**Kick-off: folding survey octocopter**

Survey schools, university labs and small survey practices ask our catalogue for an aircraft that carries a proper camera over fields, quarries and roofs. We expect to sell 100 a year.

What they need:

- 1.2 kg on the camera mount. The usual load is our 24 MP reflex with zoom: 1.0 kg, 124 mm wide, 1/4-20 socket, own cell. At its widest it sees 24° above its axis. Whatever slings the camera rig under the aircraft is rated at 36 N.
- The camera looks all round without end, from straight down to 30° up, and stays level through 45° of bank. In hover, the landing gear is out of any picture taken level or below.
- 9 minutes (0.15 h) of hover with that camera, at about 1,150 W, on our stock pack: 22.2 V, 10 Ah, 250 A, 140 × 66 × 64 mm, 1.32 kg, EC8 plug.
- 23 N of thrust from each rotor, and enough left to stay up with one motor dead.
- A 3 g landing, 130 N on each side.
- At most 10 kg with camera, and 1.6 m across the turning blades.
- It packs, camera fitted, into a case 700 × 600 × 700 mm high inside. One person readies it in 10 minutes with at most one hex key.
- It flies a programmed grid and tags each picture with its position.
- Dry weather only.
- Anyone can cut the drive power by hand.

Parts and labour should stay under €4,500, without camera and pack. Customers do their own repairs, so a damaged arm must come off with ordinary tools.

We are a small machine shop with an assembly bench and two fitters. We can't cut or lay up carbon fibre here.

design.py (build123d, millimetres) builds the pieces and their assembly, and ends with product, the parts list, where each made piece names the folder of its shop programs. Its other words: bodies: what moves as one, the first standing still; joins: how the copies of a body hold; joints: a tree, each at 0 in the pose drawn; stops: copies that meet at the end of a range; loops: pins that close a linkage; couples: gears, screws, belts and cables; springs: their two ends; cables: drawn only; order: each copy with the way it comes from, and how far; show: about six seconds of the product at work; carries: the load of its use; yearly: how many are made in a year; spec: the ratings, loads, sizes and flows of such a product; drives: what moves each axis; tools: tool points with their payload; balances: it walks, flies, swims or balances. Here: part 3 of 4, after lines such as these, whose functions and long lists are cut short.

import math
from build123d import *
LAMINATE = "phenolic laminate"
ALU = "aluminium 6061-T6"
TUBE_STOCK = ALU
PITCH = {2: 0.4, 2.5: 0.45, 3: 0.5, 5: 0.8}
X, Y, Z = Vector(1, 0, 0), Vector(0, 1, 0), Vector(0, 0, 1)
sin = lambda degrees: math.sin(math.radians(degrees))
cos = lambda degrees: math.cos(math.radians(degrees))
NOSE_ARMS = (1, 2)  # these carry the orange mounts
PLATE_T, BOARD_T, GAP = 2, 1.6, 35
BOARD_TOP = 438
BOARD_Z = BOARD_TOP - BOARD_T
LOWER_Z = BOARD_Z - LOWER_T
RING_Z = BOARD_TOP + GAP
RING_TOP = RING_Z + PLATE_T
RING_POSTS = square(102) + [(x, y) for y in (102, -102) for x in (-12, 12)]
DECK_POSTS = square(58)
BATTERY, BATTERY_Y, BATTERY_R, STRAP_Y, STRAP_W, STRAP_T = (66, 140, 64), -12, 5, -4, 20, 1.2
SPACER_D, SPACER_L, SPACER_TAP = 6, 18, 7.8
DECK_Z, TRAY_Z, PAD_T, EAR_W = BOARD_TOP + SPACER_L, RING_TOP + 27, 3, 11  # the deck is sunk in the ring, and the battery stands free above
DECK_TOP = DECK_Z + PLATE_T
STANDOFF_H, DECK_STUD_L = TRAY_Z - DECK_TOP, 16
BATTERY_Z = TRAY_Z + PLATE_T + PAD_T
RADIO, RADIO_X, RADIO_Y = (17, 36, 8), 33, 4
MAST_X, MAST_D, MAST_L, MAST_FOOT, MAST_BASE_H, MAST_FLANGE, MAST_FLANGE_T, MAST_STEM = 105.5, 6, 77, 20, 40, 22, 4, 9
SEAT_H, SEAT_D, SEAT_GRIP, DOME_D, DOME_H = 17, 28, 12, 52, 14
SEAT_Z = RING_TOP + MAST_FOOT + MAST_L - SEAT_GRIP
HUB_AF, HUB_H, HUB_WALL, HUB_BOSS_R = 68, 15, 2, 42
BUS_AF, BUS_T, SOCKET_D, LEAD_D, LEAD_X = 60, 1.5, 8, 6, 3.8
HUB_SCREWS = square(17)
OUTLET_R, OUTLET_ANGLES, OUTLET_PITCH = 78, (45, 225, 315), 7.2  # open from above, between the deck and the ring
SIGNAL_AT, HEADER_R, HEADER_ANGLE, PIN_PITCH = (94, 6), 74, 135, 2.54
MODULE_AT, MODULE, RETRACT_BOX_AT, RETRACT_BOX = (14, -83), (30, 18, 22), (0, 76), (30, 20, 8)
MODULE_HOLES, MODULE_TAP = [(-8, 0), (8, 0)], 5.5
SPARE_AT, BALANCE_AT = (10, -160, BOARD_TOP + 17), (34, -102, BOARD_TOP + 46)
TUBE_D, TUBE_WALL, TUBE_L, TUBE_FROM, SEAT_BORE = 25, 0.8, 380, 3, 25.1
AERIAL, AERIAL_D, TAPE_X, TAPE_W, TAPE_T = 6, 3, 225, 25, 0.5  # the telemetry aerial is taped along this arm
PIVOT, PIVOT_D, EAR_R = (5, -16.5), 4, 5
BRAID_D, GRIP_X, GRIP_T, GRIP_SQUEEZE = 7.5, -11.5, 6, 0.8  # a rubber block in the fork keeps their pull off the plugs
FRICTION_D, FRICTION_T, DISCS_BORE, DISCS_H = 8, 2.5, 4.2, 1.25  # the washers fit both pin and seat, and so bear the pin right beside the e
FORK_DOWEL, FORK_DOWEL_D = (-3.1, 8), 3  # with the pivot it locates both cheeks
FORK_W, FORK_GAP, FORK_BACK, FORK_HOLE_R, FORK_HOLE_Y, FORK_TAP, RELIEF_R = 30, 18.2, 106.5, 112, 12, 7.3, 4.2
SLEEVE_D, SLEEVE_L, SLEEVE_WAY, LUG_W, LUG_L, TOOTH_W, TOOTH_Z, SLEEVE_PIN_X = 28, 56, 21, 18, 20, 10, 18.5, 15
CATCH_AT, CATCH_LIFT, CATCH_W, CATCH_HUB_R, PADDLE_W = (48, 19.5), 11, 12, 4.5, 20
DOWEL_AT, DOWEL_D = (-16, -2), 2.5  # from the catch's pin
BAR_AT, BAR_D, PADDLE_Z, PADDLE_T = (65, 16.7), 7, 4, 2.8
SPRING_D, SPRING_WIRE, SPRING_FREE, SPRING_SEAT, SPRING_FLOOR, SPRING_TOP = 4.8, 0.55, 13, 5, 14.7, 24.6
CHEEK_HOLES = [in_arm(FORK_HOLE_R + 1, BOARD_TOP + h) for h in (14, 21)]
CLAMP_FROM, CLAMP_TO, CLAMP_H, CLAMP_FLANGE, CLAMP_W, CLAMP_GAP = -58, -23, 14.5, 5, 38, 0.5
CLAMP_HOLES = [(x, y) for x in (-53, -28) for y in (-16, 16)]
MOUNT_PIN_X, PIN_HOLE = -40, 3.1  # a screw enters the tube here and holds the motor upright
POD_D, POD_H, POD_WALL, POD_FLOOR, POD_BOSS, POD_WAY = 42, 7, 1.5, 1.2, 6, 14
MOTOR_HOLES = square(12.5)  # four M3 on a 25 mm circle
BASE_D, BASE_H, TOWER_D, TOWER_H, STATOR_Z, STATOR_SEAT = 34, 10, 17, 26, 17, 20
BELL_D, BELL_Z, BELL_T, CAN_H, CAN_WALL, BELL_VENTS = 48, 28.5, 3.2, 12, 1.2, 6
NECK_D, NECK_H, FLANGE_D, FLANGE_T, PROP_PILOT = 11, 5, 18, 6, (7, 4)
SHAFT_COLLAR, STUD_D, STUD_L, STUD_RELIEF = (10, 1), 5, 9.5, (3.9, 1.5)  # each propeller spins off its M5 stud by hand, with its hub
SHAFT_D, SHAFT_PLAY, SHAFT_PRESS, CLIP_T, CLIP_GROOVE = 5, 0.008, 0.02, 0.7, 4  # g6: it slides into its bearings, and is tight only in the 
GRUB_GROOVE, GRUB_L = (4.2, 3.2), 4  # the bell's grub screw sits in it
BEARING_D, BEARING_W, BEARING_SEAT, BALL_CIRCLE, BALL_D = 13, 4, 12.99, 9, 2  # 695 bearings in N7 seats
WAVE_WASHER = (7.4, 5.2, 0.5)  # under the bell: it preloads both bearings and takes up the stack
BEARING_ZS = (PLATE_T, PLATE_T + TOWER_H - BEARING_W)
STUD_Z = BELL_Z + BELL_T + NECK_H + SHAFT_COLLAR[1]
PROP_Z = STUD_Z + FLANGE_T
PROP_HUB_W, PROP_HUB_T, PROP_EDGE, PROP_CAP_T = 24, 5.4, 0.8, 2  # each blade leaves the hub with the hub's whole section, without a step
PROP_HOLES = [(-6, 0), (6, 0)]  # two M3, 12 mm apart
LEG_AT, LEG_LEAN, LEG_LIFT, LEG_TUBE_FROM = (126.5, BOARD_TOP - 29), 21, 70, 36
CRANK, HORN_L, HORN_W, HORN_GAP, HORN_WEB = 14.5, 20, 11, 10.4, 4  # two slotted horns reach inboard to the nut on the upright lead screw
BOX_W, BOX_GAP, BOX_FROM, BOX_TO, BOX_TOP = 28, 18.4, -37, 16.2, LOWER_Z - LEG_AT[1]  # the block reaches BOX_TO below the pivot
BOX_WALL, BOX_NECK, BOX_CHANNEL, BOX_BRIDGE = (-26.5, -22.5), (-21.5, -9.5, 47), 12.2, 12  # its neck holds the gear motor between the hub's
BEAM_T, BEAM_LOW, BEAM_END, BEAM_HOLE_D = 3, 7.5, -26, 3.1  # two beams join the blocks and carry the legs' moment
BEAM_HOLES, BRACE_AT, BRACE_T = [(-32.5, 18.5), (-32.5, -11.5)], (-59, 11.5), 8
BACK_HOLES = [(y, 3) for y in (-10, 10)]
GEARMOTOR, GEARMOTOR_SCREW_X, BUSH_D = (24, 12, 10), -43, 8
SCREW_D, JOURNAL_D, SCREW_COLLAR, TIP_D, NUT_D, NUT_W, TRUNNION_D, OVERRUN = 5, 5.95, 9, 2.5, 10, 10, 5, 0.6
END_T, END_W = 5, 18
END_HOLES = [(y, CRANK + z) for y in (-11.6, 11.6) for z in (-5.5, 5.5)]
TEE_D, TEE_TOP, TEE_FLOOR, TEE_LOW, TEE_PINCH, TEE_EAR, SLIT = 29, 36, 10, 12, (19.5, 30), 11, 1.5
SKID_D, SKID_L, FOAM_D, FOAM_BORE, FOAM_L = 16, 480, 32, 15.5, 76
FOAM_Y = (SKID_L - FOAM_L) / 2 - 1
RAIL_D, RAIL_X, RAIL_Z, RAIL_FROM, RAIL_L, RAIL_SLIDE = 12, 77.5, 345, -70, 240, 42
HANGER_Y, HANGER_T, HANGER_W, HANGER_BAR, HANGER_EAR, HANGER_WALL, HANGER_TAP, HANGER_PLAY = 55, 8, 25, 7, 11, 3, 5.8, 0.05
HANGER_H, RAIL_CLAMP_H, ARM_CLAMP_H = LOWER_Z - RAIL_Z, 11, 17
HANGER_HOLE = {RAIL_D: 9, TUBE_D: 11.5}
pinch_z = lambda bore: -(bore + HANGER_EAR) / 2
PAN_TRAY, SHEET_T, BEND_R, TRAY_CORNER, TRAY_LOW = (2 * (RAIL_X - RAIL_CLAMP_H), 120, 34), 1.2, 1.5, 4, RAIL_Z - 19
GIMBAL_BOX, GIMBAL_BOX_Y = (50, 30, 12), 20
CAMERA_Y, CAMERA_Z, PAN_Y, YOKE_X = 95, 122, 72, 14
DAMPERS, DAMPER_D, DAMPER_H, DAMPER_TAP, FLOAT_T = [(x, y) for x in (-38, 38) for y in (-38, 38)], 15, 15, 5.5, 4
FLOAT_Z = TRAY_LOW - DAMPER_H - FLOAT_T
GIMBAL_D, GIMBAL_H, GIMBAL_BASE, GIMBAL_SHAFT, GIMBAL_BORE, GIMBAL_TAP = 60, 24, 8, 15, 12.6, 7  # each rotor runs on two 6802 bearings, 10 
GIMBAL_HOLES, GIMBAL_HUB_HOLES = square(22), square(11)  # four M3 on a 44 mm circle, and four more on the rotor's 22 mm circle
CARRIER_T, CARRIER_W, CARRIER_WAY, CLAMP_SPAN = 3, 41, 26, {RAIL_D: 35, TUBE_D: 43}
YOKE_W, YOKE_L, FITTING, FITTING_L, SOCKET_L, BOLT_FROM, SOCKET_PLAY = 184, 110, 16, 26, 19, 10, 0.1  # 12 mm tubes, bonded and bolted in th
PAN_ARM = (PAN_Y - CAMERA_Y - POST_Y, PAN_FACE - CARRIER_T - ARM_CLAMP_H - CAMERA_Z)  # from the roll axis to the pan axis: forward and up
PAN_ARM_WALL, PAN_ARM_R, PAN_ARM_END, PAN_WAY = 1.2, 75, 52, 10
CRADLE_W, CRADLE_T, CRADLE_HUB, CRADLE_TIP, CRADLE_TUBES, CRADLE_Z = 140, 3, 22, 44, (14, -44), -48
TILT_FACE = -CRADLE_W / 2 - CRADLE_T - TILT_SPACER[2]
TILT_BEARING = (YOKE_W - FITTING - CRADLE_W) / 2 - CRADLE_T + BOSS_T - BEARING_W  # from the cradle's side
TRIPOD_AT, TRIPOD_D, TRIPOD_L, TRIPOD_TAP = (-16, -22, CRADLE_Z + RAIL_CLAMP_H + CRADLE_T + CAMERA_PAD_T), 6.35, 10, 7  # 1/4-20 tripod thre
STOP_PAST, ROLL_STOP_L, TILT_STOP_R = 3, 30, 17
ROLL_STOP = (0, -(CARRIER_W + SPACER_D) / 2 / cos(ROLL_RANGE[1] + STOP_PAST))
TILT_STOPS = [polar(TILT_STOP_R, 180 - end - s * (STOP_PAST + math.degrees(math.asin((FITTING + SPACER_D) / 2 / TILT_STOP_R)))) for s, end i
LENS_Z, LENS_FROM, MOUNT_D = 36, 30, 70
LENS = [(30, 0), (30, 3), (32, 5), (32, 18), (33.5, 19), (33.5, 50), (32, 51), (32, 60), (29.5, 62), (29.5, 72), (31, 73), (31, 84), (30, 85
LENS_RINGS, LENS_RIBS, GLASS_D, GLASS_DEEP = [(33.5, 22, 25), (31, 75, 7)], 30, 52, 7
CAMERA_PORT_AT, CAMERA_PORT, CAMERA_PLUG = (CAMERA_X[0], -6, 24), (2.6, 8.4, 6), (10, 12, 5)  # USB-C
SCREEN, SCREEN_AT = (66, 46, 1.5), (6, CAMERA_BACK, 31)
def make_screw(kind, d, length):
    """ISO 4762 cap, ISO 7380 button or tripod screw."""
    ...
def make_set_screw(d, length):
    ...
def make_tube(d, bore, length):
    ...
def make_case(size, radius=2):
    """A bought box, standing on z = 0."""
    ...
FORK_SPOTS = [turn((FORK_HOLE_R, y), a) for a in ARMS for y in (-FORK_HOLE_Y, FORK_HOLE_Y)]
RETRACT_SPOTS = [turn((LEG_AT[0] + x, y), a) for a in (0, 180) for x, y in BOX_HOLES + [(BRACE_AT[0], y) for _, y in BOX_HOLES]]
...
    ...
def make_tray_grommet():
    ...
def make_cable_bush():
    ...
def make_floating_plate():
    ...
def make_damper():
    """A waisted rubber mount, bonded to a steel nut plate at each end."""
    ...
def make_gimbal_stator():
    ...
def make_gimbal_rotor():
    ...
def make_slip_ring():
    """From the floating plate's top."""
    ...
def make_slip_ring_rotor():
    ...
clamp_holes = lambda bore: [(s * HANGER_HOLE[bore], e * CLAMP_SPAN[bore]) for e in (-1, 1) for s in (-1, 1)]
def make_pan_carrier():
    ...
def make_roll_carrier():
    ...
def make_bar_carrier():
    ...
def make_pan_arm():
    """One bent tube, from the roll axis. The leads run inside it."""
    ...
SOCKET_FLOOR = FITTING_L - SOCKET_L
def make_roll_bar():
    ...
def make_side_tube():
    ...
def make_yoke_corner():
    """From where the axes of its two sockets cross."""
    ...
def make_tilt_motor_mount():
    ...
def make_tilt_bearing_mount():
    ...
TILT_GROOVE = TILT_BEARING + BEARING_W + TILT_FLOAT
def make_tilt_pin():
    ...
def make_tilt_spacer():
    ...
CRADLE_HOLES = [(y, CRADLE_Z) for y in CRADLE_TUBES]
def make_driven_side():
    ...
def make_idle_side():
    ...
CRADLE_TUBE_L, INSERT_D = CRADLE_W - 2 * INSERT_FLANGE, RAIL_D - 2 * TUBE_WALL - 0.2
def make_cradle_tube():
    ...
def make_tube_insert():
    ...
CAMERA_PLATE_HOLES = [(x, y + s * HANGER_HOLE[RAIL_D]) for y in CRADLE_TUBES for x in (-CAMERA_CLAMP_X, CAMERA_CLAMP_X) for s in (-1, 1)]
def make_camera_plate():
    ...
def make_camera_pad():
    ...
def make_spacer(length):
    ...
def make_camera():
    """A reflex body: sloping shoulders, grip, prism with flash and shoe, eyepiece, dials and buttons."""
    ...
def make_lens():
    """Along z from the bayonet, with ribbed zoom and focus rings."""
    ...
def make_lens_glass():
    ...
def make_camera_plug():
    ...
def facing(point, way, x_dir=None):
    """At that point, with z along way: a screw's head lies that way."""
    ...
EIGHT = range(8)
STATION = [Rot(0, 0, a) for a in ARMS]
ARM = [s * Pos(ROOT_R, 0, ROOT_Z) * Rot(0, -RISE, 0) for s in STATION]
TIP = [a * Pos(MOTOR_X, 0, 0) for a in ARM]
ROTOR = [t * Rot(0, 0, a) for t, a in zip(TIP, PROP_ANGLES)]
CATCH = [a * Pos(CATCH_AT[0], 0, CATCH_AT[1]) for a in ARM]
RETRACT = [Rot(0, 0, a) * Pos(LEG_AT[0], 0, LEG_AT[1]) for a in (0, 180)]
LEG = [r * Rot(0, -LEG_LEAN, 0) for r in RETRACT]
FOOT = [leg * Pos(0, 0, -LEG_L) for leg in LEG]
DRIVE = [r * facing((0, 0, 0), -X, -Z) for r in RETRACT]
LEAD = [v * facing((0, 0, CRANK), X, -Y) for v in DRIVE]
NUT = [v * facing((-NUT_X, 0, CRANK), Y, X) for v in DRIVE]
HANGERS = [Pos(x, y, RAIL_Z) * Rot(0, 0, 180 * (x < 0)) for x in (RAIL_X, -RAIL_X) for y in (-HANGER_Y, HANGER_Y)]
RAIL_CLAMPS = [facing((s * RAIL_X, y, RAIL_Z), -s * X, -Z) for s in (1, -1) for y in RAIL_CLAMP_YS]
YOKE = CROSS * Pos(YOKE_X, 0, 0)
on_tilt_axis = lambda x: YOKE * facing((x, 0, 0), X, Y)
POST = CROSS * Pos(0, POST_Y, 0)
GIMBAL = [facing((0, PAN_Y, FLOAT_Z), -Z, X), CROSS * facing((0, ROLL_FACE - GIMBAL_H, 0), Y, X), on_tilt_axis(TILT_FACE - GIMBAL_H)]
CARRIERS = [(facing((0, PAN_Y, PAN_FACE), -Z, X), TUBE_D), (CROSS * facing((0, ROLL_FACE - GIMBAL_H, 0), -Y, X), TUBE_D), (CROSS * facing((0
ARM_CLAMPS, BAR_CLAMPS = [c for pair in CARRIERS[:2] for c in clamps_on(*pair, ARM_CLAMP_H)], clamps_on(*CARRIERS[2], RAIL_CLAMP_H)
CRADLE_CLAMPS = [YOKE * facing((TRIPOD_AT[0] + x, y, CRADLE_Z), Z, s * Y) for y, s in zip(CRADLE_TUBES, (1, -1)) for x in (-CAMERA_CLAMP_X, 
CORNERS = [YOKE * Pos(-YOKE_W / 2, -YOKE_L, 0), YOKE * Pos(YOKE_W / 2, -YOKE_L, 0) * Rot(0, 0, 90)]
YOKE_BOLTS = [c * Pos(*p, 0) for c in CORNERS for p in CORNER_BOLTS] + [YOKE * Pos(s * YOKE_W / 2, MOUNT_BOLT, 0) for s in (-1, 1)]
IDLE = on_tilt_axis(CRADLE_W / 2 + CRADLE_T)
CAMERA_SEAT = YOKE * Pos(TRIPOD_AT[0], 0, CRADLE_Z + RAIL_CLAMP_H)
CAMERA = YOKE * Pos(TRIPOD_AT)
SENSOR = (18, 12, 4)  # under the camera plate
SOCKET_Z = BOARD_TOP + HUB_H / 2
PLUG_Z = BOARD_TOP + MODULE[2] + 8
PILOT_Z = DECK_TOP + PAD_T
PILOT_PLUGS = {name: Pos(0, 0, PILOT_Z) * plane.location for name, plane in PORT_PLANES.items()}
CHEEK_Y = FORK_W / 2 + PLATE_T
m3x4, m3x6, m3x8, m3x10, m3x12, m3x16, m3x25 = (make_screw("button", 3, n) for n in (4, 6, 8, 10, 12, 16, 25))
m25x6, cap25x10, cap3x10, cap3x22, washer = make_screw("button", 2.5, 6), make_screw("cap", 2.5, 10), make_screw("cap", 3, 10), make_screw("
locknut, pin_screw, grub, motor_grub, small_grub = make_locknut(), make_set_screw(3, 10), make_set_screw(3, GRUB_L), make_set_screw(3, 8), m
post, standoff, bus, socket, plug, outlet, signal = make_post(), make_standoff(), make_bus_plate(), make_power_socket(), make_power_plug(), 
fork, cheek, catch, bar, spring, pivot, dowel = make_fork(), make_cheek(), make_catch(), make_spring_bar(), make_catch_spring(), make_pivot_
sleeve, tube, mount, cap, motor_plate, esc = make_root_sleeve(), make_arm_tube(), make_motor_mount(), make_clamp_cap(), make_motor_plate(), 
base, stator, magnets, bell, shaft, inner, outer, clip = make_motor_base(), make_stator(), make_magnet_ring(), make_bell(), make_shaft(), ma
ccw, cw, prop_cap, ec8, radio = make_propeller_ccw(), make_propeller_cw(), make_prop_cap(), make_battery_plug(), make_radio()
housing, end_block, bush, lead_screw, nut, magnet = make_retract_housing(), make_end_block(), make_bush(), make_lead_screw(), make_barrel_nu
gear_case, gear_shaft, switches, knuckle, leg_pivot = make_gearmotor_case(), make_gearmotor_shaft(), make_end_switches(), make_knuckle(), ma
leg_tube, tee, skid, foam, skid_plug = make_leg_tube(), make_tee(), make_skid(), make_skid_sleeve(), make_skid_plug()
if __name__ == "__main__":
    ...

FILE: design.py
    hanger, rail_clamp, rail, damper, gimbal_stator, gimbal_rotor = make_hanger(), make_rail_clamp(), make_rail(), make_damper(), make_gimbal_stator(), make_gimbal_rotor()
    socket_pin, insulator, signal_plug, phase_plug, deck_stud = make_socket_pin(), make_socket_insulator(), make_signal_plug(), make_phase_plug(), make_set_screw(3, DECK_STUD_L)
    fork_dowel, discs, friction, wave = make_tube(FORK_DOWEL_D, 0, 2 * CHEEK_Y), make_tube(FRICTION_D, DISCS_BORE, DISCS_H), make_tube(FRICTION_D, PIVOT_D, FRICTION_T), make_tube(*WAVE_WASHER)
    relief, grommet, prop_hub, beam, brace, retract_plate = make_strain_relief(), make_grommet(), make_prop_hub(), make_leg_beam(), make_beam_brace(), make_retract_plate()
    spacer, rail_plug, arm_plug, arm_clamp = make_spacer(SPACER_L), make_tube_plug(RAIL_D, TUBE_WALL), make_tube_plug(TUBE_D, PAN_ARM_WALL), make_arm_clamp()
    corner, side_tube, cradle_tube, insert = make_yoke_corner(), make_side_tube(), make_cradle_tube(), make_tube_insert()
    assembly = Compound(children=[
        Pos(0, 0, LOWER_Z) * make_lower_plate(),  # Lower plate-1
        Pos(0, 0, BOARD_Z) * make_hub_board(),  # Hub board-1
        Pos(0, 0, RING_Z) * make_top_ring(),  # Top ring-1
        *[Pos(*p, BOARD_TOP) * post for p in RING_POSTS],  # Post
        *[Pos(*p, BOARD_TOP) * spacer for p in DECK_POSTS],  # Deck spacer
        *[facing((*p, LOWER_Z), -Z) * m3x12 for p in FORK_SPOTS + RING_POSTS + DECK_POSTS],  # Lower screw
        *[Pos(*p, RING_TOP) * m3x8 for p in RING_HOLES],  # Upper screw
        Pos(0, 0, BOARD_TOP) * make_power_base(),  # Power base-1
        facing((0, 0, BOARD_TOP + HUB_H), -Z, -X) * make_power_lid(),  # Power lid-1
        Pos(0, 0, SOCKET_Z - SOCKET_D / 2 - BUS_T) * Rot(0, 0, 180) * bus,  # Bus plate-1
        Pos(0, 0, SOCKET_Z + SOCKET_D / 2) * bus,  # Bus plate-2
        *[s * Pos(0, 0, SOCKET_Z) * socket for s in STATION],  # Power socket
        *[s * Pos(0, 0, SOCKET_Z) * socket_pin for s in STATION],  # Power socket pin
        *[s * Pos(0, 0, SOCKET_Z) * insulator for s in STATION],  # Power socket insulator
        *[s * facing((HUB_BOSS_R, 0, SOCKET_Z), X) * plug for s in STATION],  # Power plug
        *[facing((*p, LOWER_Z), -Z) * m3x25 for p in HUB_SCREWS],  # Power hub screw
        *[Pos(*p, BOARD_TOP + HUB_H) * locknut for p in HUB_SCREWS],  # Power hub nut
        *[Rot(0, 0, a) * Pos(OUTLET_R, 0, BOARD_TOP) * outlet for a in OUTLET_ANGLES],  # Outlet
        *[s * Pos(*SIGNAL_AT, BOARD_TOP) * signal for s in STATION],  # Signal socket
        Rot(0, 0, HEADER_ANGLE) * Pos(HEADER_R, 0, BOARD_TOP) * make_header(),  # Signal header-1
        Pos(*MODULE_AT, BOARD_TOP) * make_power_module(),  # Power module-1
        *[facing((*p, LOWER_Z), -Z) * m3x10 for p in MODULE_SPOTS],  # Power module screw
        Pos(*MODULE_AT, PLUG_Z) * ec8,  # Battery plug-1
        facing(Vector(SPARE_AT) + 17 * X, -X, Y) * ec8,  # Battery plug-2
        Pos(BALANCE_AT) * make_case((16, 5, 7), 1),  # Balance plug-1
        Pos(*RETRACT_BOX_AT, BOARD_TOP) * make_case(RETRACT_BOX),  # Retract controller-1
        Pos(0, 0, DECK_Z) * make_deck(),  # Deck-1
        Pos(0, 0, DECK_TOP) * make_pilot_pad(),  # Autopilot pad-1
        Pos(0, 0, PILOT_Z) * make_autopilot(),  # Autopilot-1
        *[place * signal_plug for place in PILOT_PLUGS.values()],  # Signal plug
        Pos(-RADIO_X, RADIO_Y, DECK_TOP) * Rot(0, 0, 180) * radio,  # Receiver-1
        Pos(RADIO_X, RADIO_Y, DECK_TOP) * radio,  # Telemetry radio-1
        *[Pos(*p, DECK_Z + (PLATE_T + DECK_STUD_L) / 2) * deck_stud for p in DECK_POSTS],  # Deck stud
        *[Pos(*p, DECK_TOP) * standoff for p in DECK_POSTS],  # Standoff
        *[Pos(*p, TRAY_Z + PLATE_T) * m3x8 for p in DECK_POSTS],  # Standoff screw
        Pos(0, BATTERY_Y, TRAY_Z) * make_tray(),  # Battery tray-1
        Pos(0, BATTERY_Y, TRAY_Z + PLATE_T) * make_battery_pad(),  # Battery pad-1
        Pos(0, BATTERY_Y, BATTERY_Z) * make_battery(),  # Battery-1
        Pos(0, STRAP_Y, BATTERY_Z) * make_strap(),  # Battery strap-1
        Pos(MAST_X, 0, RING_TOP) * make_mast_base(),  # Mast base-1
        *[facing((*p, RING_Z), -Z) * m25x6 for p in RING_MAST_HOLES],  # Mast screw
        Pos(MAST_X, 0, RING_TOP + MAST_FOOT) * make_mast(),  # Mast-1
        Pos(MAST_X, 0, SEAT_Z) * make_antenna_seat(),  # Antenna seat-1
        Pos(MAST_X, 0, SEAT_Z + SEAT_H) * make_antenna(),  # Satellite antenna-1
        *[a * fork for a in ARM],  # Fork
        *[a * facing((FORK_DOWEL[0], -CHEEK_Y, FORK_DOWEL[1]), Y) * fork_dowel for a in ARM],  # Fork dowel
        *[a * facing((GRIP_X, 0, 0), X, Y) * relief for a in ARM],  # Strain relief
        *[a * facing((0, y, 0), -Y, X) * cheek for a in ARM for y in (CHEEK_Y, -FORK_W / 2)],  # Cheek
        *[a * facing((x, s * CHEEK_Y, z), s * Y) * m3x8 for a in ARM for s in (1, -1) for x, z in CHEEK_HOLES + [BAR_AT]],  # Cheek screw
        *[a * facing((BAR_AT[0], 0, BAR_AT[1]), -Y, X) * bar for a in ARM],  # Spring bar
        *[a * Pos(BAR_AT[0], 0, SPRING_FLOOR) * spring for a in ARM],  # Catch spring
        *[c * catch for c in CATCH],  # Catch
        *[c * facing((DOWEL_AT[0], -CHEEK_Y, DOWEL_AT[1]), Y) * dowel for c in CATCH],  # Catch dowel
        *[a * facing((x, CHEEK_Y, z), Y) * pivot for a in ARM for x, z in (PIVOT, CATCH_AT)],  # Pivot screw
        *[a * facing((x, CHEEK_Y - ARM_GRIP, z), -Y) * washer for a in ARM for x, z in (PIVOT, CATCH_AT)],  # Pivot washer
        *[a * facing((x, CHEEK_Y - ARM_GRIP - WASHER_T, z), -Y) * locknut for a in ARM for x, z in (PIVOT, CATCH_AT)],  # Pivot nut
        *[a * sleeve for a in ARM],  # Root sleeve
        *[a * facing((0, 0, 0), X, Y) * grommet for a in ARM],  # Root grommet
        *[a * facing((PIVOT[0], s * DISCS_Y, PIVOT[1]), s * Y) * discs for a in ARM for s in (1, -1)],  # Disc springs
        *[a * facing((PIVOT[0], s * (DISCS_Y + DISCS_H), PIVOT[1]), s * Y) * friction for a in ARM for s in (1, -1)],  # Friction washer
        *[a * facing((SLEEVE_PIN_X, 0, LUG_LOW), -Z) * pin_screw for a in ARM],  # Tube pin
        *[a * Pos(TUBE_FROM, 0, 0) * tube for a in ARM],  # Arm tube
        ARM[AERIAL] * facing((TAPE_X, 0, 0), X, Y) * make_aerial_tape(),  # Aerial tape-1
        *[TIP[k] * mount for k in EIGHT if k not in NOSE_ARMS],  # Motor mount
        *[TIP[k] * mount for k in NOSE_ARMS],  # Nose motor mount
        *[t * facing((MOUNT_PIN_X, 0, -CLAMP_H), -Z) * m3x4 for t in TIP],  # Mount screw
        *[TIP[k] * cap for k in EIGHT if k not in NOSE_ARMS],  # Clamp cap
        *[TIP[k] * cap for k in NOSE_ARMS],  # Nose clamp cap
        *[t * Pos(*p, CLAMP_FLANGE) * cap25x10 for t in TIP for p in CLAMP_HOLES],  # Clamp screw
        *[t * Pos(0, 0, POD_FLOOR - POD_H) * esc for t in TIP],  # Speed controller
        *[t * motor_plate for t in TIP],  # Motor plate
        *[t * Pos(0, 0, PLATE_T) * phase_plug for t in TIP],  # Phase plug
        *[t * facing((*p, -POD_H), -Z) * m3x16 for t in TIP for p in MOTOR_HOLES],  # Motor screw
        *[t * Pos(0, 0, PLATE_T) * base for t in TIP],  # Motor base
        *[t * Pos(0, 0, STATOR_Z) * stator for t in TIP],  # Stator
        *[t * Pos(0, 0, z) * outer for t in TIP for z in BEARING_ZS],  # Bearing outer ring
        *[t * Pos(0, 0, z) * inner for t in ROTOR for z in BEARING_ZS],  # Bearing inner ring
        *[r * Pos(0, 0, BEARING_ZS[1] + BEARING_W) * wave for r in ROTOR],  # Wave washer
        *[r * shaft for r in ROTOR[0::2]],  # Motor shaft
        *[r * shaft for r in ROTOR[1::2]],  # Motor shaft LH
        *[r * Pos(0, 0, BEARING_ZS[0] - CLIP_T) * clip for r in ROTOR],  # Shaft clip
        *[r * Pos(0, 0, BELL_Z) * bell for r in ROTOR],  # Bell
        *[r * facing((0, GRUB_GROOVE[0] / 2 + GRUB_L, BELL_Z + GRUB_Z), Y) * grub for r in ROTOR],  # Bell screw
        *[r * Pos(0, 0, BELL_Z - CAN_H) * magnets for r in ROTOR],  # Magnet ring
        *[r * Pos(0, 0, STUD_Z) * prop_hub for r in ROTOR[0::2]],  # Propeller hub
        *[r * Pos(0, 0, STUD_Z) * prop_hub for r in ROTOR[1::2]],  # Propeller hub LH
        *[r * Pos(0, 0, PROP_Z + PROP_HUB_T / 2) * ccw for r in ROTOR[0::2]],  # Propeller CCW
        *[r * Pos(0, 0, PROP_Z + PROP_HUB_T / 2) * cw for r in ROTOR[1::2]],  # Propeller CW
        *[r * Pos(0, 0, PROP_Z + PROP_HUB_T) * prop_cap for r in ROTOR],  # Propeller cap
        *[r * Pos(*p, PROP_Z + PROP_HUB_T + PROP_CAP_T) * m3x12 for r in ROTOR for p in PROP_HOLES],  # Propeller screw
        *[r * housing for r in RETRACT],  # Retract housing
        *[Pos(*p, BOARD_TOP) * m3x12 for p in RETRACT_SPOTS],  # Retract screw
        *[facing((0, y, LEG_AT[1]), -Y, X) * beam for y in (BOX_W / 2 + BEAM_T, -BOX_W / 2)],  # Leg beam
        *[facing((x, s * (BOX_W / 2 + BEAM_T), LEG_AT[1] + z), s * Y) * m3x10 for s in (1, -1) for x, z in BEAM_SPOTS],  # Leg beam screw
        *[r * Pos(BRACE_AT[0], 0, 0) * brace for r in RETRACT],  # Beam brace
        *[r * facing((BOX_FROM - PLATE_T, 0, 0), X, Y) * retract_plate for r in RETRACT],  # Retract plate
        *[r * facing((BOX_FROM - PLATE_T, y, z), -X) * m3x8 for r in RETRACT for y, z in BACK_HOLES],  # Retract plate screw
        *[v * facing((BOX_WALL[1], 0, CRANK), X) * bush for v in DRIVE],  # Thrust bush
        *[v * Pos(GEARMOTOR_X, 0, CRANK) * gear_case for v in DRIVE],  # Retract motor
        *[v * facing((GEARMOTOR_X, 0, CRANK), -Z, X) * gear_shaft for v in DRIVE],  # Retract motor shaft
        *[v * facing((GEARMOTOR_SCREW_X, -BOX_W / 2, CRANK), -Y) * motor_grub for v in DRIVE],  # Retract motor screw
        *[s * lead_screw for s in LEAD],  # Lead screw
        *[s * facing((0, 4, SCREW_GRUB_X), Y) * small_grub for s in LEAD],  # Lead screw grub
        *[n * nut for n in NUT],  # Barrel nut
        *[n * Pos(0, 0, TRUNNION_L / 2 - 1) * magnet for n in NUT],  # Nut magnet
        *[v * Pos(0, BOX_W / 2, CRANK) * switches for v in DRIVE],  # End switches
        *[v * Pos(BOX_TO, 0, 0) * end_block for v in DRIVE],  # End block
        *[v * facing((BOX_TO + END_T, y, z), X) * cap25x10 for v in DRIVE for y, z in END_HOLES],  # End block screw
        *[r * facing((0, BOX_W / 2, 0), Y) * leg_pivot for r in RETRACT],  # Leg pivot screw
        *[r * facing((0, BOX_W / 2 - LEG_GRIP, 0), -Y) * washer for r in RETRACT],  # Leg pivot washer
        *[r * facing((0, BOX_W / 2 - LEG_GRIP - WASHER_T, 0), -Y) * locknut for r in RETRACT],  # Leg pivot nut
        *[leg * knuckle for leg in LEG],  # Knuckle
        *[f * Pos(0, 0, TEE_FLOOR) * leg_tube for f in FOOT],  # Leg tube
        *[f * tee for f in FOOT],  # Tee
        *[f * facing((TEE_PINCH[0], -TEE_EAR / 2, TEE_PINCH[1]), -Y) * cap3x10 for f in FOOT],  # Tee screw
        *[f * Pos(0, 0, TEE_FLOOR) * cap3x22 for f in FOOT],  # Skid screw
        *[f * skid for f in FOOT],  # Skid
        *[f * facing((0, s * (FOAM_Y - FOAM_L / 2), 0), s * Y) * foam for f in FOOT for s in (1, -1)],  # Skid sleeve
        *[f * facing((0, s * SKID_L / 2, 0), s * Y) * skid_plug for f in FOOT for s in (1, -1)],  # Skid plug
        *[h * hanger for h in HANGERS],  # Hanger
        *[Pos(*p, BOARD_TOP) * m3x10 for p in HANGER_SPOTS],  # Hanger screw
        *[c * rail_clamp for c in RAIL_CLAMPS],  # Rail clamp
        *[c * rail_clamp for c in BAR_CLAMPS + CRADLE_CLAMPS],  # Gimbal clamp
        *[c * arm_clamp for c in ARM_CLAMPS],  # Pan arm clamp
        *[c * facing((HANGER_EAR / 2, 0, pinch_z(RAIL_D)), X) * cap3x10 for c in HANGERS + RAIL_CLAMPS + BAR_CLAMPS + CRADLE_CLAMPS],  # Pinch screw
        *[c * facing((HANGER_EAR / 2, 0, pinch_z(TUBE_D)), X) * cap3x10 for c in ARM_CLAMPS],  # Pinch screw
        *[facing((x, RAIL_FROM, RAIL_Z), Y) * rail for x in (RAIL_X, -RAIL_X)],  # Rail
        *[facing((x, y, RAIL_Z), out) * rail_plug for x in (RAIL_X, -RAIL_X) for y, out in ((RAIL_FROM, -Y), (RAIL_FROM + RAIL_L, Y))],  # Rail plug
        Pos(0, 0, TRAY_LOW) * make_payload_tray(),  # Payload tray-1
        *[c * Pos(s * HANGER_HOLE[RAIL_D], 0, RAIL_CLAMP_H + SHEET_T) * m3x6 for c in RAIL_CLAMPS for s in (-1, 1)],  # Payload tray screw
        Pos(0, PAN_Y, TRAY_LOW) * make_tray_grommet(),  # Tray grommet-1
        Pos(0, GIMBAL_BOX_Y, TRAY_LOW + SHEET_T) * make_case(GIMBAL_BOX),  # Gimbal controller-1
        *[Pos(*p, FLOAT_Z + FLOAT_T) * damper for p in TRAY_DAMPERS],  # Damper
        *[Pos(*p, TRAY_LOW + SHEET_T) * m3x6 for p in TRAY_DAMPERS],  # Upper damper screw
        *[facing((*p, FLOAT_Z), -Z) * m3x8 for p in TRAY_DAMPERS],  # Lower damper screw
        Pos(0, PAN_Y, FLOAT_Z) * make_floating_plate(),  # Floating plate-1
        Pos(0, PAN_Y, FLOAT_Z + FLOAT_T) * make_slip_ring(),  # Slip ring-1
        Pos(0, PAN_Y, FLOAT_Z + FLOAT_T) * make_slip_ring_rotor(),  # Slip ring rotor-1
        *[g * gimbal_stator for g in GIMBAL],  # Gimbal stator
        *[g * gimbal_rotor for g in GIMBAL],  # Gimbal rotor
        *[g * facing((*p, -t), -Z) * m3x8 for g, t in zip(GIMBAL, (FLOAT_T, CARRIER_T, CARRIER_T)) for p in GIMBAL_HOLES],  # Gimbal stator screw
        *[g * Pos(*p, GIMBAL_H + CARRIER_T) * m3x8 for g in GIMBAL[:2] for p in GIMBAL_HOLES],  # Gimbal rotor screw
        CARRIERS[0][0] * make_pan_carrier(),  # Pan carrier-1
        CARRIERS[1][0] * make_roll_carrier(),  # Roll carrier-1
        CARRIERS[2][0] * make_bar_carrier(),  # Bar carrier-1
        *[place * facing((*p, 0), -Z) * m3x8 for place, bore in CARRIERS for p in clamp_holes(bore)],  # Carrier screw
        POST * make_pan_arm(),  # Pan arm-1
        *[POST * facing(p, out) * arm_plug for p, out in (((0, 0, -PAN_ARM_END), -Z), ((0, PAN_ARM[0] + PAN_ARM_END, PAN_ARM[1]), Y))],  # Pan arm plug
        CARRIERS[1][0] * facing((*ROLL_STOP, 0), -Z) * make_spacer(ROLL_STOP_L),  # Roll stop post-1
        CARRIERS[1][0] * Pos(*ROLL_STOP, CARRIER_T) * m3x8,  # Stop post screw-1
        CORNERS[0] * Pos(SOCKET_FLOOR, 0, 0) * make_roll_bar(),  # Roll bar-1
        *[c * corner for c in CORNERS],  # Yoke corner
        *[YOKE * Pos(s * YOKE_W / 2, SOCKET_FLOOR - YOKE_L, 0) * Rot(0, 0, 90) * side_tube for s in (-1, 1)],  # Side tube
        *[b * Pos(0, 0, FITTING / 2) * cap3x22 for b in YOKE_BOLTS],  # Yoke bolt
        *[b * facing((0, 0, -FITTING / 2), -Z) * locknut for b in YOKE_BOLTS],  # Yoke nut
        GIMBAL[2] * make_tilt_motor_mount(),  # Tilt motor mount-1
        GIMBAL[2] * Pos(0, 0, -CARRIER_T) * make_cable_bush(),  # Tilt cable bush-1
        on_tilt_axis((YOKE_W - FITTING) / 2) * make_tilt_bearing_mount(),  # Tilt bearing mount-1
        IDLE * Pos(0, 0, TILT_BEARING) * outer,  # Bearing outer ring-17
        IDLE * Pos(0, 0, TILT_BEARING) * inner,  # Bearing inner ring-17
        IDLE * make_tilt_pin(),  # Tilt pin-1
        IDLE * facing((0, 0, -CRADLE_T), -Z) * m3x8,  # Tilt pin screw-1
        IDLE * Pos(0, 0, TILT_GROOVE) * clip,  # Shaft clip-9
        *[IDLE * Pos(*p, 0) * spacer for p in TILT_STOPS],  # Tilt stop post
        *[IDLE * facing((*p, -CRADLE_T), -Z) * m3x8 for p in TILT_STOPS],  # Stop post screw
        on_tilt_axis(TILT_FACE) * make_tilt_spacer(),  # Tilt spacer-1
        *[on_tilt_axis(-CRADLE_W / 2) * Pos(*p, 0) * m3x16 for p in GIMBAL_HUB_HOLES],  # Tilt rotor screw
        on_tilt_axis(-CRADLE_W / 2 - CRADLE_T) * make_driven_side(),  # Driven cradle side-1
        on_tilt_axis(CRADLE_W / 2) * make_idle_side(),  # Idle cradle side-1

        *[on_tilt_axis(-CRADLE_TUBE_L / 2) * Pos(*p, 0) * cradle_tube for p in CRADLE_HOLES],  # Cradle tube
        *[YOKE * facing((s * CRADLE_W / 2, *p), -s * X) * insert for s in (-1, 1) for p in CRADLE_HOLES],  # Tube insert
        *[YOKE * facing((s * (CRADLE_W / 2 + CRADLE_T), *p), s * X) * m3x10 for s in (-1, 1) for p in CRADLE_HOLES],  # Cradle screw
        CAMERA_SEAT * make_camera_plate(),  # Camera plate-1
        *[CAMERA_SEAT * Pos(*p, CRADLE_T) * m3x8 for p in CAMERA_PLATE_HOLES],  # Camera plate screw
        CAMERA_SEAT * Pos(0, 0, CRADLE_T) * make_camera_pad(),  # Camera pad-1
        CAMERA_SEAT * facing((0, 0, 0), -Z, X) * make_case(SENSOR),  # Gimbal sensor-1
        CAMERA * make_camera(),  # Camera-1
        CAMERA * facing((0, LENS_FROM, LENS_Z), Y) * make_lens(),  # Camera lens-1
        CAMERA * facing((0, LENS_FROM + LENS[-1][1] - GLASS_DEEP, LENS_Z), Y) * make_lens_glass(),  # Camera lens glass-1
        CAMERA * facing(SCREEN_AT, -Y, X) * make_case(SCREEN),  # Camera screen-1
        CAMERA * facing(CAMERA_PORT_AT, -X, Y) * make_camera_plug(),  # Camera plug-1
        CAMERA_SEAT * facing((0, TRIPOD_AT[1], 0), -Z) * make_screw("tripod", TRIPOD_D, TRIPOD_L),  # Camera screw-1
    ])


# ---------------------------------------------------------------- the product
HERE = Location()
spot = lambda place, p=(0, 0, 0): [round(v, 3) for v in (place * Pos(Vector(p))).position]
way = lambda place, v: [round(b - a, 5) for a, b in zip(place.position, (place * Pos(Vector(v))).position)]


def of(name, k=0, each=1):
    """The copies of a piece on the k-th arm, leg or axis."""
    return [f"{name}-{k * each + i + 1}" for i in range(each)]


def one(name, k=0):
    return f"{name}-{k + 1}"


def tip_piece(name, k):
    """The copy of a mount or cap on arm k: the nose arms have their own colour."""
    return one("Nose " + name.lower(), NOSE_ARMS.index(k)) if k in NOSE_ARMS else one(name, k - sum(n < k for n in NOSE_ARMS))


def prop(k):
    return one("Propeller CW" if k % 2 else "Propeller CCW", k // 2)


def handed(name, k):
    """The copy of a shaft or hub on motor k: the clockwise ones have left-hand threads."""
    return one(name + " LH" * (k % 2), k // 2)


def put(copies, direction=None, travel=20, place=HERE):
    step = {"put": [copies] if isinstance(copies, str) else copies}
    return step if direction is None else {**step, "from": way(place, direction), "travel": travel}


def made(folder, material, finish, **more):
    return {"folder": folder, "material": material, "finish": finish, **more}


def bought(name, finish, grams, material="ABS", **more):
    return {"bought": name, "finish": finish, "grams": grams, "material": material, **more}


def thread(male, d, a, b, pitch=None):
    return {"male": male, "d": d, "pitch": pitch or PITCH[d], "from": list(a), "to": list(b)}


CARBON, BLACK, ORANGE, SILVER, GREY = "#1e1f22 plastic", "#141416 anodised aluminium", "#e2601c anodised aluminium", "aluminium", "#8d929a anodised aluminium"
STAINLESS, BENT, HARD_ALU, PIVOT_STEEL, BRASS = "stainless steel 303", "aluminium 5052-H32", "aluminium 7075-T6", "alloy steel 42CrMo4", "brass C360"
BENT_TUBE, TUBE_FINISH = "aluminium 6061-T4", "#1e1f22 anodised aluminium"
POWER_SOCKET = "coaxial power socket, two poles, 40 A"
GIMBAL_MOTOR = "hollow-shaft gimbal motor 5208 with encoder, 12 V 0.9 A"
SLIP_RING_UNIT = "capsule slip ring 12.5 mm, 18 ways, 2 A"
REFLEX_CAMERA = "24 MP reflex camera with 18-105 mm zoom lens, self-powered"
RETRACT_MOTOR = "gear motor N20 6 V 1.6 A, 100:1"
MOTOR_KIT = "frameless outer-rotor motor 4110, 24N28P, 320 rpm/V, 22.2 V 30 A"
# Every screw without a locknut is set with medium thread lock.
SCREWS = {"ISO7380 M3x4": ["Mount screw"], "ISO7380 M3x6": ["Payload tray screw", "Upper damper screw"],
          "ISO7380 M3x8": ["Upper screw", "Standoff screw", "Cheek screw", "Retract plate screw", "Lower damper screw", "Gimbal stator screw", "Gimbal rotor screw", "Carrier screw", "Stop post screw",
                           "Tilt pin screw", "Camera plate screw"],
          "ISO7380 M3x10": ["Hanger screw", "Power module screw", "Leg beam screw", "Cradle screw"],
          "ISO7380 M3x12": ["Lower screw", "Retract screw", "Propeller screw"], "ISO7380 M3x16": ["Motor screw", "Tilt rotor screw"], "ISO7380 M2.5x6": ["Mast screw"],
          "ISO4762 M2.5x10": ["Clamp screw", "End block screw"], "ISO4762 M3x10": ["Tee screw", "Pinch screw"], "ISO4762 M3x22": ["Skid screw", "Yoke bolt"], "ISO7380 M3x25": ["Power hub screw"],
          "ISO4026 M3x10": ["Tube pin"], "ISO4026 M3x4": ["Bell screw"], "ISO4026 M3x8": ["Retract motor screw"], "ISO4026 M3x16": ["Deck stud"], "ISO4026 M2x3": ["Lead screw grub"],
          "ISO10511 M3": ["Pivot nut", "Leg pivot nut", "Power hub nut", "Yoke nut"], "ISO7089 M3": ["Pivot washer", "Leg pivot washer"], "ISO2338 2.5x34": ["Catch dowel"], "ISO2338 3x34": ["Fork dowel"],
          "DIN6799 4": ["Shaft clip"]}
end_threads = lambda length, depth: [thread(False, 3, (0, 0, 0), (0, 0, depth)), thread(False, 3, (0, 0, length), (0, 0, length - depth))]
HANDS = (("", ""), (" LH", "_lh"))
pieces = {
    "Lower plate": made("lower_plate", LAMINATE, CARBON), "Top ring": made("top_ring", LAMINATE, "#3a3c41 plastic"), "Deck": made("deck", LAMINATE, CARBON),
    "Battery tray": made("tray", LAMINATE, CARBON), "Cheek": made("cheek", LAMINATE, CARBON), "Motor plate": made("motor_plate", LAMINATE, CARBON),
    "Retract plate": made("retract_plate", LAMINATE, CARBON), "Floating plate": made("floating_plate", LAMINATE, CARBON), "Camera plate": made("camera_plate", LAMINATE, CARBON),
    "Driven cradle side": made("driven_side", LAMINATE, CARBON), "Idle cradle side": made("idle_side", LAMINATE, CARBON),
    "Roll bar": made("roll_bar", TUBE_STOCK, TUBE_FINISH), "Side tube": made("side_tube", TUBE_STOCK, TUBE_FINISH), "Cradle tube": made("cradle_tube", TUBE_STOCK, TUBE_FINISH),
    "Arm tube": made("arm_tube", TUBE_STOCK, TUBE_FINISH), "Leg tube": made("leg_tube", TUBE_STOCK, TUBE_FINISH), "Skid": made("skid", TUBE_STOCK, TUBE_FINISH),
    "Rail": made("rail", TUBE_STOCK, TUBE_FINISH), "Mast": made("mast", ALU, BLACK),
    "Hub board": made("hub_board", "FR4", "black plastic"), "Post": made("post", ALU, BLACK), "Standoff": made("standoff", ALU, BLACK),
    "Power base": made("power_base", "PA12", "black plastic"), "Power lid": made("power_lid", "PA12", "black plastic"), "Bus plate": made("bus_plate", "copper", "copper"),
    "Battery pad": made("battery_pad", "rubber EPDM", "black rubber"), "Camera pad": made("camera_pad", "rubber EPDM", "black rubber"),
    "Autopilot pad": made("pilot_pad", "foam", "dark grey plastic"), "Skid sleeve": made("skid_sleeve", "foam", "black rubber"),
    "Mast base": made("mast_base", ALU, BLACK), "Antenna seat": made("antenna_seat", ALU, BLACK),
    "Fork": made("fork", ALU, BLACK), "Catch": made("catch", ALU, BLACK), "Spring bar": made("spring_bar", ALU, BLACK), "Root sleeve": made("root_sleeve", ALU, BLACK),
    "Catch spring": made("catch_spring", "stainless steel 304", "stainless steel"),
    **{name: made(folder, PIVOT_STEEL, "zinc steel", threads=[thread(True, 3, (0, 0, -grip), (0, 0, -grip - PIVOT_THREAD))])
       for name, folder, grip in (("Pivot screw", "pivot_screw", ARM_GRIP), ("Leg pivot screw", "leg_pivot_screw", LEG_GRIP))},
    "Motor mount": made("motor_mount", ALU, BLACK), "Nose motor mount": made("motor_mount", ALU, ORANGE), "Clamp cap": made("clamp_cap", ALU, BLACK), "Nose clamp cap": made("clamp_cap", ALU, ORANGE),
    "Motor base": made("motor_base", ALU, GREY), "Bell": made("bell", ALU, SILVER),
    **{"Motor shaft" + hand: made("shaft" + folder, PIVOT_STEEL, "steel", threads=[thread(True, STUD_D, (0, 0, STUD_Z + STUD_RELIEF[1]), (0, 0, STUD_Z + STUD_L))]) for hand, folder in HANDS},
    **{"Propeller hub" + hand: made("prop_hub" + folder, ALU, SILVER, threads=[thread(False, STUD_D, (0, 0, 0), (0, 0, FLANGE_T + PROP_PILOT[1]))]) for hand, folder in HANDS},
    "Propeller CCW": made("propeller_ccw", "PA6-GF30", "#9298a6 plastic"), "Propeller CW": made("propeller_cw", "PA6-GF30", "#9298a6 plastic"), "Propeller cap": made("prop_cap", ALU, GREY),
    "Retract housing": made("retract_housing", ALU, SILVER), "End block": made("end_block", BRASS, "nickel"), "Knuckle": made("knuckle", HARD_ALU, SILVER), "Tee": made("tee", ALU, BLACK),
    "Lead screw": made("lead_screw", STAINLESS, "stainless steel", threads=[thread(True, SCREW_D, (0, 0, COLLAR_TO + 1.5), (0, 0, THREAD_TO))]),
    "Barrel nut": made("barrel_nut", BRASS, "brass", threads=[thread(False, SCREW_D, (-NUT_D / 2, 0, 0), (NUT_D / 2, 0, 0))]),
    "Leg beam": made("leg_beam", ALU, BLACK), "Strain relief": made("strain_relief", "rubber EPDM", "black rubber"), "Hanger": made("hanger", ALU, BLACK), "Rail clamp": made("rail_clamp", ALU, ORANGE),
    "Beam brace": made("beam_brace", ALU, BLACK), "Payload tray": made("payload_tray", BENT, BLACK), "Pan arm": made("pan_arm", BENT_TUBE, TUBE_FINISH),
    "Gimbal clamp": made("rail_clamp", ALU, BLACK), "Pan arm clamp": made("arm_clamp", ALU, BLACK), "Yoke corner": made("yoke_corner", ALU, BLACK),
    "Pan carrier": made("pan_carrier", ALU, BLACK), "Roll carrier": made("roll_carrier", ALU, BLACK), "Bar carrier": made("bar_carrier", ALU, BLACK),
    "Tilt motor mount": made("tilt_motor_mount", ALU, BLACK), "Tilt bearing mount": made("tilt_bearing_mount", ALU, BLACK), "Tilt spacer": made("tilt_spacer", ALU, BLACK),
    "Tilt pin": made("tilt_pin", STAINLESS, "stainless steel"), "Tube insert": made("tube_insert", ALU, BLACK),
    **{name: {"bought": size, "finish": "blackened steel"} for size, names in SCREWS.items() for name in names},
    "Bearing outer ring": {"bought": "BEARING 695"}, "Bearing inner ring": {"bought": "BEARING 695"}, "Nut magnet": {"bought": "MAGNET 2x1"},
    "Stator": bought(MOTOR_KIT, "copper", 76, "copper"), "Magnet ring": bought(MOTOR_KIT, "#0c0c0e paint", 32, "steel"),
    "Speed controller": bought("round brushless speed controller, 6S, 40 A", "#1d4a2c plastic", 28, "FR4"),
    "Battery": bought("lithium polymer battery 6S 22.2 V 10 Ah 25C, 50C peak, with protection board and thermistor", "#1268c8 plastic", 1320, "PVC"),  # its protection lies under the wrap
    "Battery strap": bought("hook-and-loop strap 20 x 350", "black fabric", 8, "fabric"),
    "Battery plug": bought("EC8 plug 190 A, 260 A for 30 s", "#2448c8 plastic", 22, "PA6"), "Balance plug": bought("JST XH balance plug, 7 pins", "white plastic", 1, "PA6"),
    "Power module": bought("current and voltage measuring module with 5 V 3 A regulator, 250 A fuse and EC8 socket", "black plastic", 52, threads=[thread(False, 3, (*p, 0), (*p, MODULE_TAP)) for p in MODULE_HOLES]),
    "Power socket": bought(POWER_SOCKET, "brass", 1.9, "brass"), "Power socket pin": bought(POWER_SOCKET, "brass", 1.1, "brass"), "Power socket insulator": bought(POWER_SOCKET, "white plastic", 0.2, "PTFE"),
    "Power plug": bought("coaxial power plug, two poles, 40 A", "black plastic", 3, "PA6"),
    "Outlet": bought("XT60 board socket", "yellow plastic", 4, "PA6"), "Signal socket": bought("keyed board socket, 3 pins at 2.54", "black plastic", 0.5, "PA6"),
    "Signal header": bought("box header 2 x 8 at 2.54", "#e8401c plastic", 2, "PA6"),
    "Autopilot": bought("autopilot with inertial sensors, barometers and two supply inputs, 5 V 2.5 W", "dark grey plastic", 40),
    "Receiver": bought("2.4 GHz control receiver 5 V 0.5 W", "#4b5870 plastic", 14), "Telemetry radio": bought("915 MHz telemetry radio 5 V 0.5 W", "black plastic", 16),
    "Satellite antenna": bought("satellite receiver with compass, buzzer and arming button, 5 V 0.7 W", "#24262a plastic", 32),
    "Retract controller": bought("two-channel retract controller with PWM input, 6S in, 6 V 4 A out", "black plastic", 10),
    "Gimbal controller": bought("three-axis gimbal controller with serial input and camera trigger port, 12 V 3 A", "black plastic", 12),
    "Retract motor": bought(RETRACT_MOTOR, "steel", 9, "steel"), "Retract motor shaft": bought(RETRACT_MOTOR, "steel", 1, "steel"),
    "Thrust bush": bought("flanged bronze bush 6 x 8 x 4, flange 12 x 1", "bronze", 1.3, "bronze"), "End switches": bought("strip with two Hall end switches, 5 V", "light grey plastic", 1, "FR4"),
    "Skid plug": bought("rubber end plug for 16 mm tube", "black rubber", 3, "rubber"),
    "Damper": bought("bonded rubber mount 15 x 15 with steel M3 nut plates, 25 N/mm, 60 N", "black rubber", 6, "rubber", threads=end_threads(DAMPER_H, DAMPER_TAP)),
    "Phase plug": bought("three-pole motor plug, 2 mm pins at 3.5, 30 A", "black plastic", 1, "PA6"), "Signal plug": bought("keyed plug, 2 x 5 pins at 1.25", "white plastic", 0.3, "PA6"),
    "Camera plug": bought("angled USB-C plug", "black plastic", 1, "PVC"), "Aerial tape": bought("cloth tape, 25 wide", "black fabric", 1, "fabric"),
    "Rail plug": bought("rubber end plug for 12 mm tube", "black rubber", 1, "rubber"),
    "Disc springs": bought("three nested disc springs DIN 2093 A 8, 1.4 free, 630 N at 1.25", "blackened steel", 0.35, "spring steel"),
    "Friction washer": bought("dry bronze friction washer 8 x 4 x 2.5", "bronze", 0.8, "bronze"),
    "Wave washer": bought("wave washer 7.4 x 5.2, 0.9 free, 10 N at 0.5", "steel", 0.02, "spring steel"),
    **{name: bought(f"round spacer M3, {SPACER_D} x {length}", BLACK, grams, "aluminium", threads=end_threads(length, SPACER_TAP))
       for name, length, grams in (("Deck spacer", SPACER_L, 1.1), ("Tilt stop post", SPACER_L, 1.1), ("Roll stop post", ROLL_STOP_L, 2))},
    "Root grommet": bought("rubber grommet for 21 mm holes, bore 14", "black rubber", 1.4, "rubber"), "Tray grommet": bought("rubber grommet for 14 mm holes, bore 10", "black rubber", 0.7, "rubber"),
    "Pan arm plug": bought("rubber end plug for 25 mm tube", "black rubber", 4, "rubber"), "Tilt cable bush": bought("flanged rubber cable bush 13 x 3, bore 9", "black rubber", 0.5, "rubber"),
    "Gimbal stator": bought(GIMBAL_MOTOR, BLACK, 105, "aluminium", threads=[thread(False, 3, (*p, 0), (*p, GIMBAL_TAP)) for p in GIMBAL_HOLES]),
    "Gimbal rotor": bought(GIMBAL_MOTOR, TUBE_FINISH, 65, "aluminium", threads=[thread(False, 3, (*p, GIMBAL_H), (*p, GIMBAL_H - GIMBAL_TAP)) for p in GIMBAL_HOLES + GIMBAL_HUB_HOLES]),
    "Slip ring": bought(SLIP_RING_UNIT, "black plastic", 8), "Slip ring rotor": bought(SLIP_RING_UNIT, "black plastic", 3),
    "Gimbal sensor": bought("inertial sensor with camera trigger port, 5 V 0.1 W", "black plastic", 3),
    "Camera": bought(REFLEX_CAMERA, "#232428 plastic", 660, "PC", threads=[thread(False, TRIPOD_D, (0, 0, 0), (0, 0, TRIPOD_TAP), 1.27)]),
    "Camera lens": bought(REFLEX_CAMERA, "#2b2c31 plastic", 310, "PC"), "Camera lens glass": bought(REFLEX_CAMERA, "#1b2447 plastic", 20, "glass"), "Camera screen": bought(REFLEX_CAMERA, "#3c4350 plastic", 10, "glass"),
    "Camera screw": bought(f"tripod screw 1/4-20 x {TRIPOD_L}", "stainless steel", 4, "steel", threads=[thread(True, TRIPOD_D, (0, 0, 0), (0, 0, -TRIPOD_L), 1.27)]),
}

bodies, joins, joints, stops, springs, drives, loops, couples, cables = {"hub": []}, [], [], [], [], [], [], [], []
SIDES = ("right", "left")


def cable(d, colour, *points):
    """A lead through points (body, place, point, direction)."""
    cables.append({"d": d, "finish": colour + " rubber", "through": [[body, spot(place, p), way(place, Vector(v).normalized())] for body, place, p, v in points]})


def hub_cable(d, colour, *points):
    cable(d, colour, *[("hub", HERE, p, v) for p, v in points])


def arm_steps(k):
    """The motor, then the arm with its hinge, each built aside. The controller's leads go down the tube, plugs first, while the clamp is still open."""
    arm, r = ARM[k], ROTOR[k]
    bearings = list(zip(of("Bearing outer ring", k, 2), of("Bearing inner ring", k, 2)))
    screws = of("Cheek screw", k, 6)
    both_sides = lambda name: [put(copy, s * Y, 10, arm) for copy, s in zip(of(name, k, 2), (1, -1))]
    return [
        {"group": f"rotor {k + 1}", "steps": [put(one("Bell", k)), put(handed("Motor shaft", k), Z, 45, r), put(one("Bell screw", k), Y, 25, r), put(one("Magnet ring", k), -Z, 35, r)]},
        {"group": f"motor {k + 1}", "steps": [
            put(one("Motor base", k)), put(list(bearings[0]), -Z, 10, r), put(list(bearings[1]), Z, 10, r), put(one("Phase plug", k), Z, 35, r), put(one("Stator", k), Z, 20, r),
            put(one("Wave washer", k), Z, 10, r), put(f"@rotor {k + 1}", Z, 35, r), put(one("Shaft clip", k), -X, 25, r)]},
        {"group": f"arm {k + 1}", "steps": [
            put(one("Root sleeve", k)), put(one("Root grommet", k), -X, 10, arm), put(one("Arm tube", k), X, 60, arm), put(one("Tube pin", k), -Z, 15, arm),
            *both_sides("Disc springs"), *both_sides("Friction washer"), put(one("Fork", k), -X, 20, arm), put(one("Fork dowel", k), Y, 40, arm), *both_sides("Cheek"),
            put(of("Pivot screw", k, 2)[0], Y, 45, arm), put(of("Pivot washer", k, 2)[0], -Y, 10, arm), put(of("Pivot nut", k, 2)[0], -Y, 10, arm), put(screws[:2], Y, 12, arm), put(screws[3:5], -Y, 12, arm),
            put(one("Spring bar", k), Z, 20, arm), put(screws[2], Y, 12, arm), put(screws[5], -Y, 12, arm), put(one("Catch spring", k), Z, 15, arm), put(one("Catch", k), Z, 20, arm),
            put(of("Pivot screw", k, 2)[1], Y, 45, arm), put(of("Pivot washer", k, 2)[1], -Y, 10, arm), put(of("Pivot nut", k, 2)[1], -Y, 10, arm), put(one("Catch dowel", k), Y, 40, arm),
            put(tip_piece("Motor mount", k), -Z, 20, arm), put(one("Mount screw", k), -Z, 10, arm), put(one("Speed controller", k), Z, 15, arm), put(one("Strain relief", k), Z, 30, arm),
            put(tip_piece("Clamp cap", k), Z, 20, arm), put(of("Clamp screw", k, 4), Z, 20, arm), put(one("Motor plate", k), Z, 20, arm),
            put(f"@motor {k + 1}", Z, 20, arm), put(of("Motor screw", k, 4), -Z, 20, arm)]},
        put(f"@arm {k + 1}", Z, 50), put(of("Lower screw", k, 2), -Z, 14), put(one("Power plug", k), X, 12, STATION[k])]


def propeller_steps(k):
    return [{"group": f"propeller {k + 1}", "steps": [
                put(handed("Propeller hub", k)), put(prop(k), Z, 15, TIP[k]), put(one("Propeller cap", k), Z, 10, TIP[k]), put(of("Propeller screw", k, 2), Z, 16, TIP[k])]},
            put(f"@propeller {k + 1}", Z, 15, TIP[k])]


def leg_steps(k):
    """The skid and leg, then the retract round them."""
    r, f = RETRACT[k], FOOT[k]
    return [
        {"group": f"{SIDES[k]} skid", "steps": [
            put(one("Tee", k)), put(one("Skid", k), Y, SKID_L / 2 + 20, f), put(one("Skid screw", k), Z, 50, f),
            *[put(of(name, k, 2)[i], s * Y, far, f) for name, far in (("Skid sleeve", 130), ("Skid plug", 15)) for i, s in enumerate((1, -1))],
            put(one("Leg tube", k), Z, 35, f), put(one("Tee screw", k), -Y, 20, f), put(one("Knuckle", k), Z, 35, f)]},
        {"group": f"{SIDES[k]} screw", "steps": [put(one("Barrel nut", k)), put(one("Nut magnet", k), -Y, 5, r), put(one("Lead screw", k), Z, 20, r)]},
        {"group": f"{SIDES[k]} retract", "steps": [
            put(one("Retract housing", k)), put(one("Thrust bush", k), -Z, 50, r), put(f"@{SIDES[k]} screw", -Z, 50, r), put(one("End block", k), -Z, 10, r), put(of("End block screw", k, 4), -Z, 14, r),
            put([one("Retract motor", k), one("Retract motor shaft", k)], Z, 35, r), put(one("Retract motor screw", k), Y, 12, r), put(one("Lead screw grub", k), X, 25, r),
            put(one("Retract plate", k), -X, 10, r), put(of("Retract plate screw", k, 2), -X, 12, r),
            put(one("End switches", k), -Y, 5, r), put(f"@{SIDES[k]} skid", (cos(LEG_LIFT / 2), 0, -sin(LEG_LIFT / 2)), 40, r),
            put(one("Leg pivot screw", k), Y, 40, r), put(one("Leg pivot washer", k), -Y, 10, r), put(one("Leg pivot nut", k), -Y, 10, r)]},
        put(f"@{SIDES[k]} retract", -Z, 40), put(one("Beam brace", k), -Z, 10), put(of("Retract screw", k, 4), Z, 14)]


# Rails, and what they feed
#   22.2 V: battery (250 A) > EC8 plug (190 A, 260 A for 30 s) > power module (250 A fuse) > 8 AWG pair > bus plates. Pulling the plug cuts every drive.
#     Bus plates > 8 coaxial plugs > 16 AWG pairs > speed controllers (40 A; 30 A at peak) > phase plugs > three phases each. No brakes or encoders.
#     Bus plates > hub board, with a fuse for each branch: three XT60 outlets (15 A), retract controller (3 A), 12 V converter (3 A), 5 V converter (2 A).
#   6 V, 4 A: retract controller > two gear motors (1.6 A at stall); a Hall switch lead returns from each.
#   12 V, 3 A: hub board > gimbal controller > pan motor, and through the slip ring (2 A a way) and the hollow shafts > roll and tilt motors (0.9 A each at peak), their encoders,
#     and the inertial sensor under the camera. The camera has its own cell. The board's 5 V, 12 V and retract plugs have two, three and four pins, so that none fits another's socket.
#   5 V, 3 A, twice: the power module's regulator by its six-core lead, and the hub board as a reserve > the autopilot's two inputs > receiver, telemetry radio and satellite antenna.
#   Throttles: autopilot > red header > 8 sockets > speed controllers. The arming button on the antenna stops all eight.
#   Legs: autopilot > PWM lead > retract controller, which lowers them if the signal is lost.
#   Gimbal and camera: autopilot > six-core lead (serial, shutter, exposure mark for the geotag) > gimbal controller > slip ring > inertial sensor > camera lead.
UNSCREW = 12 * 360  # a propeller is off its stud after 12 turns
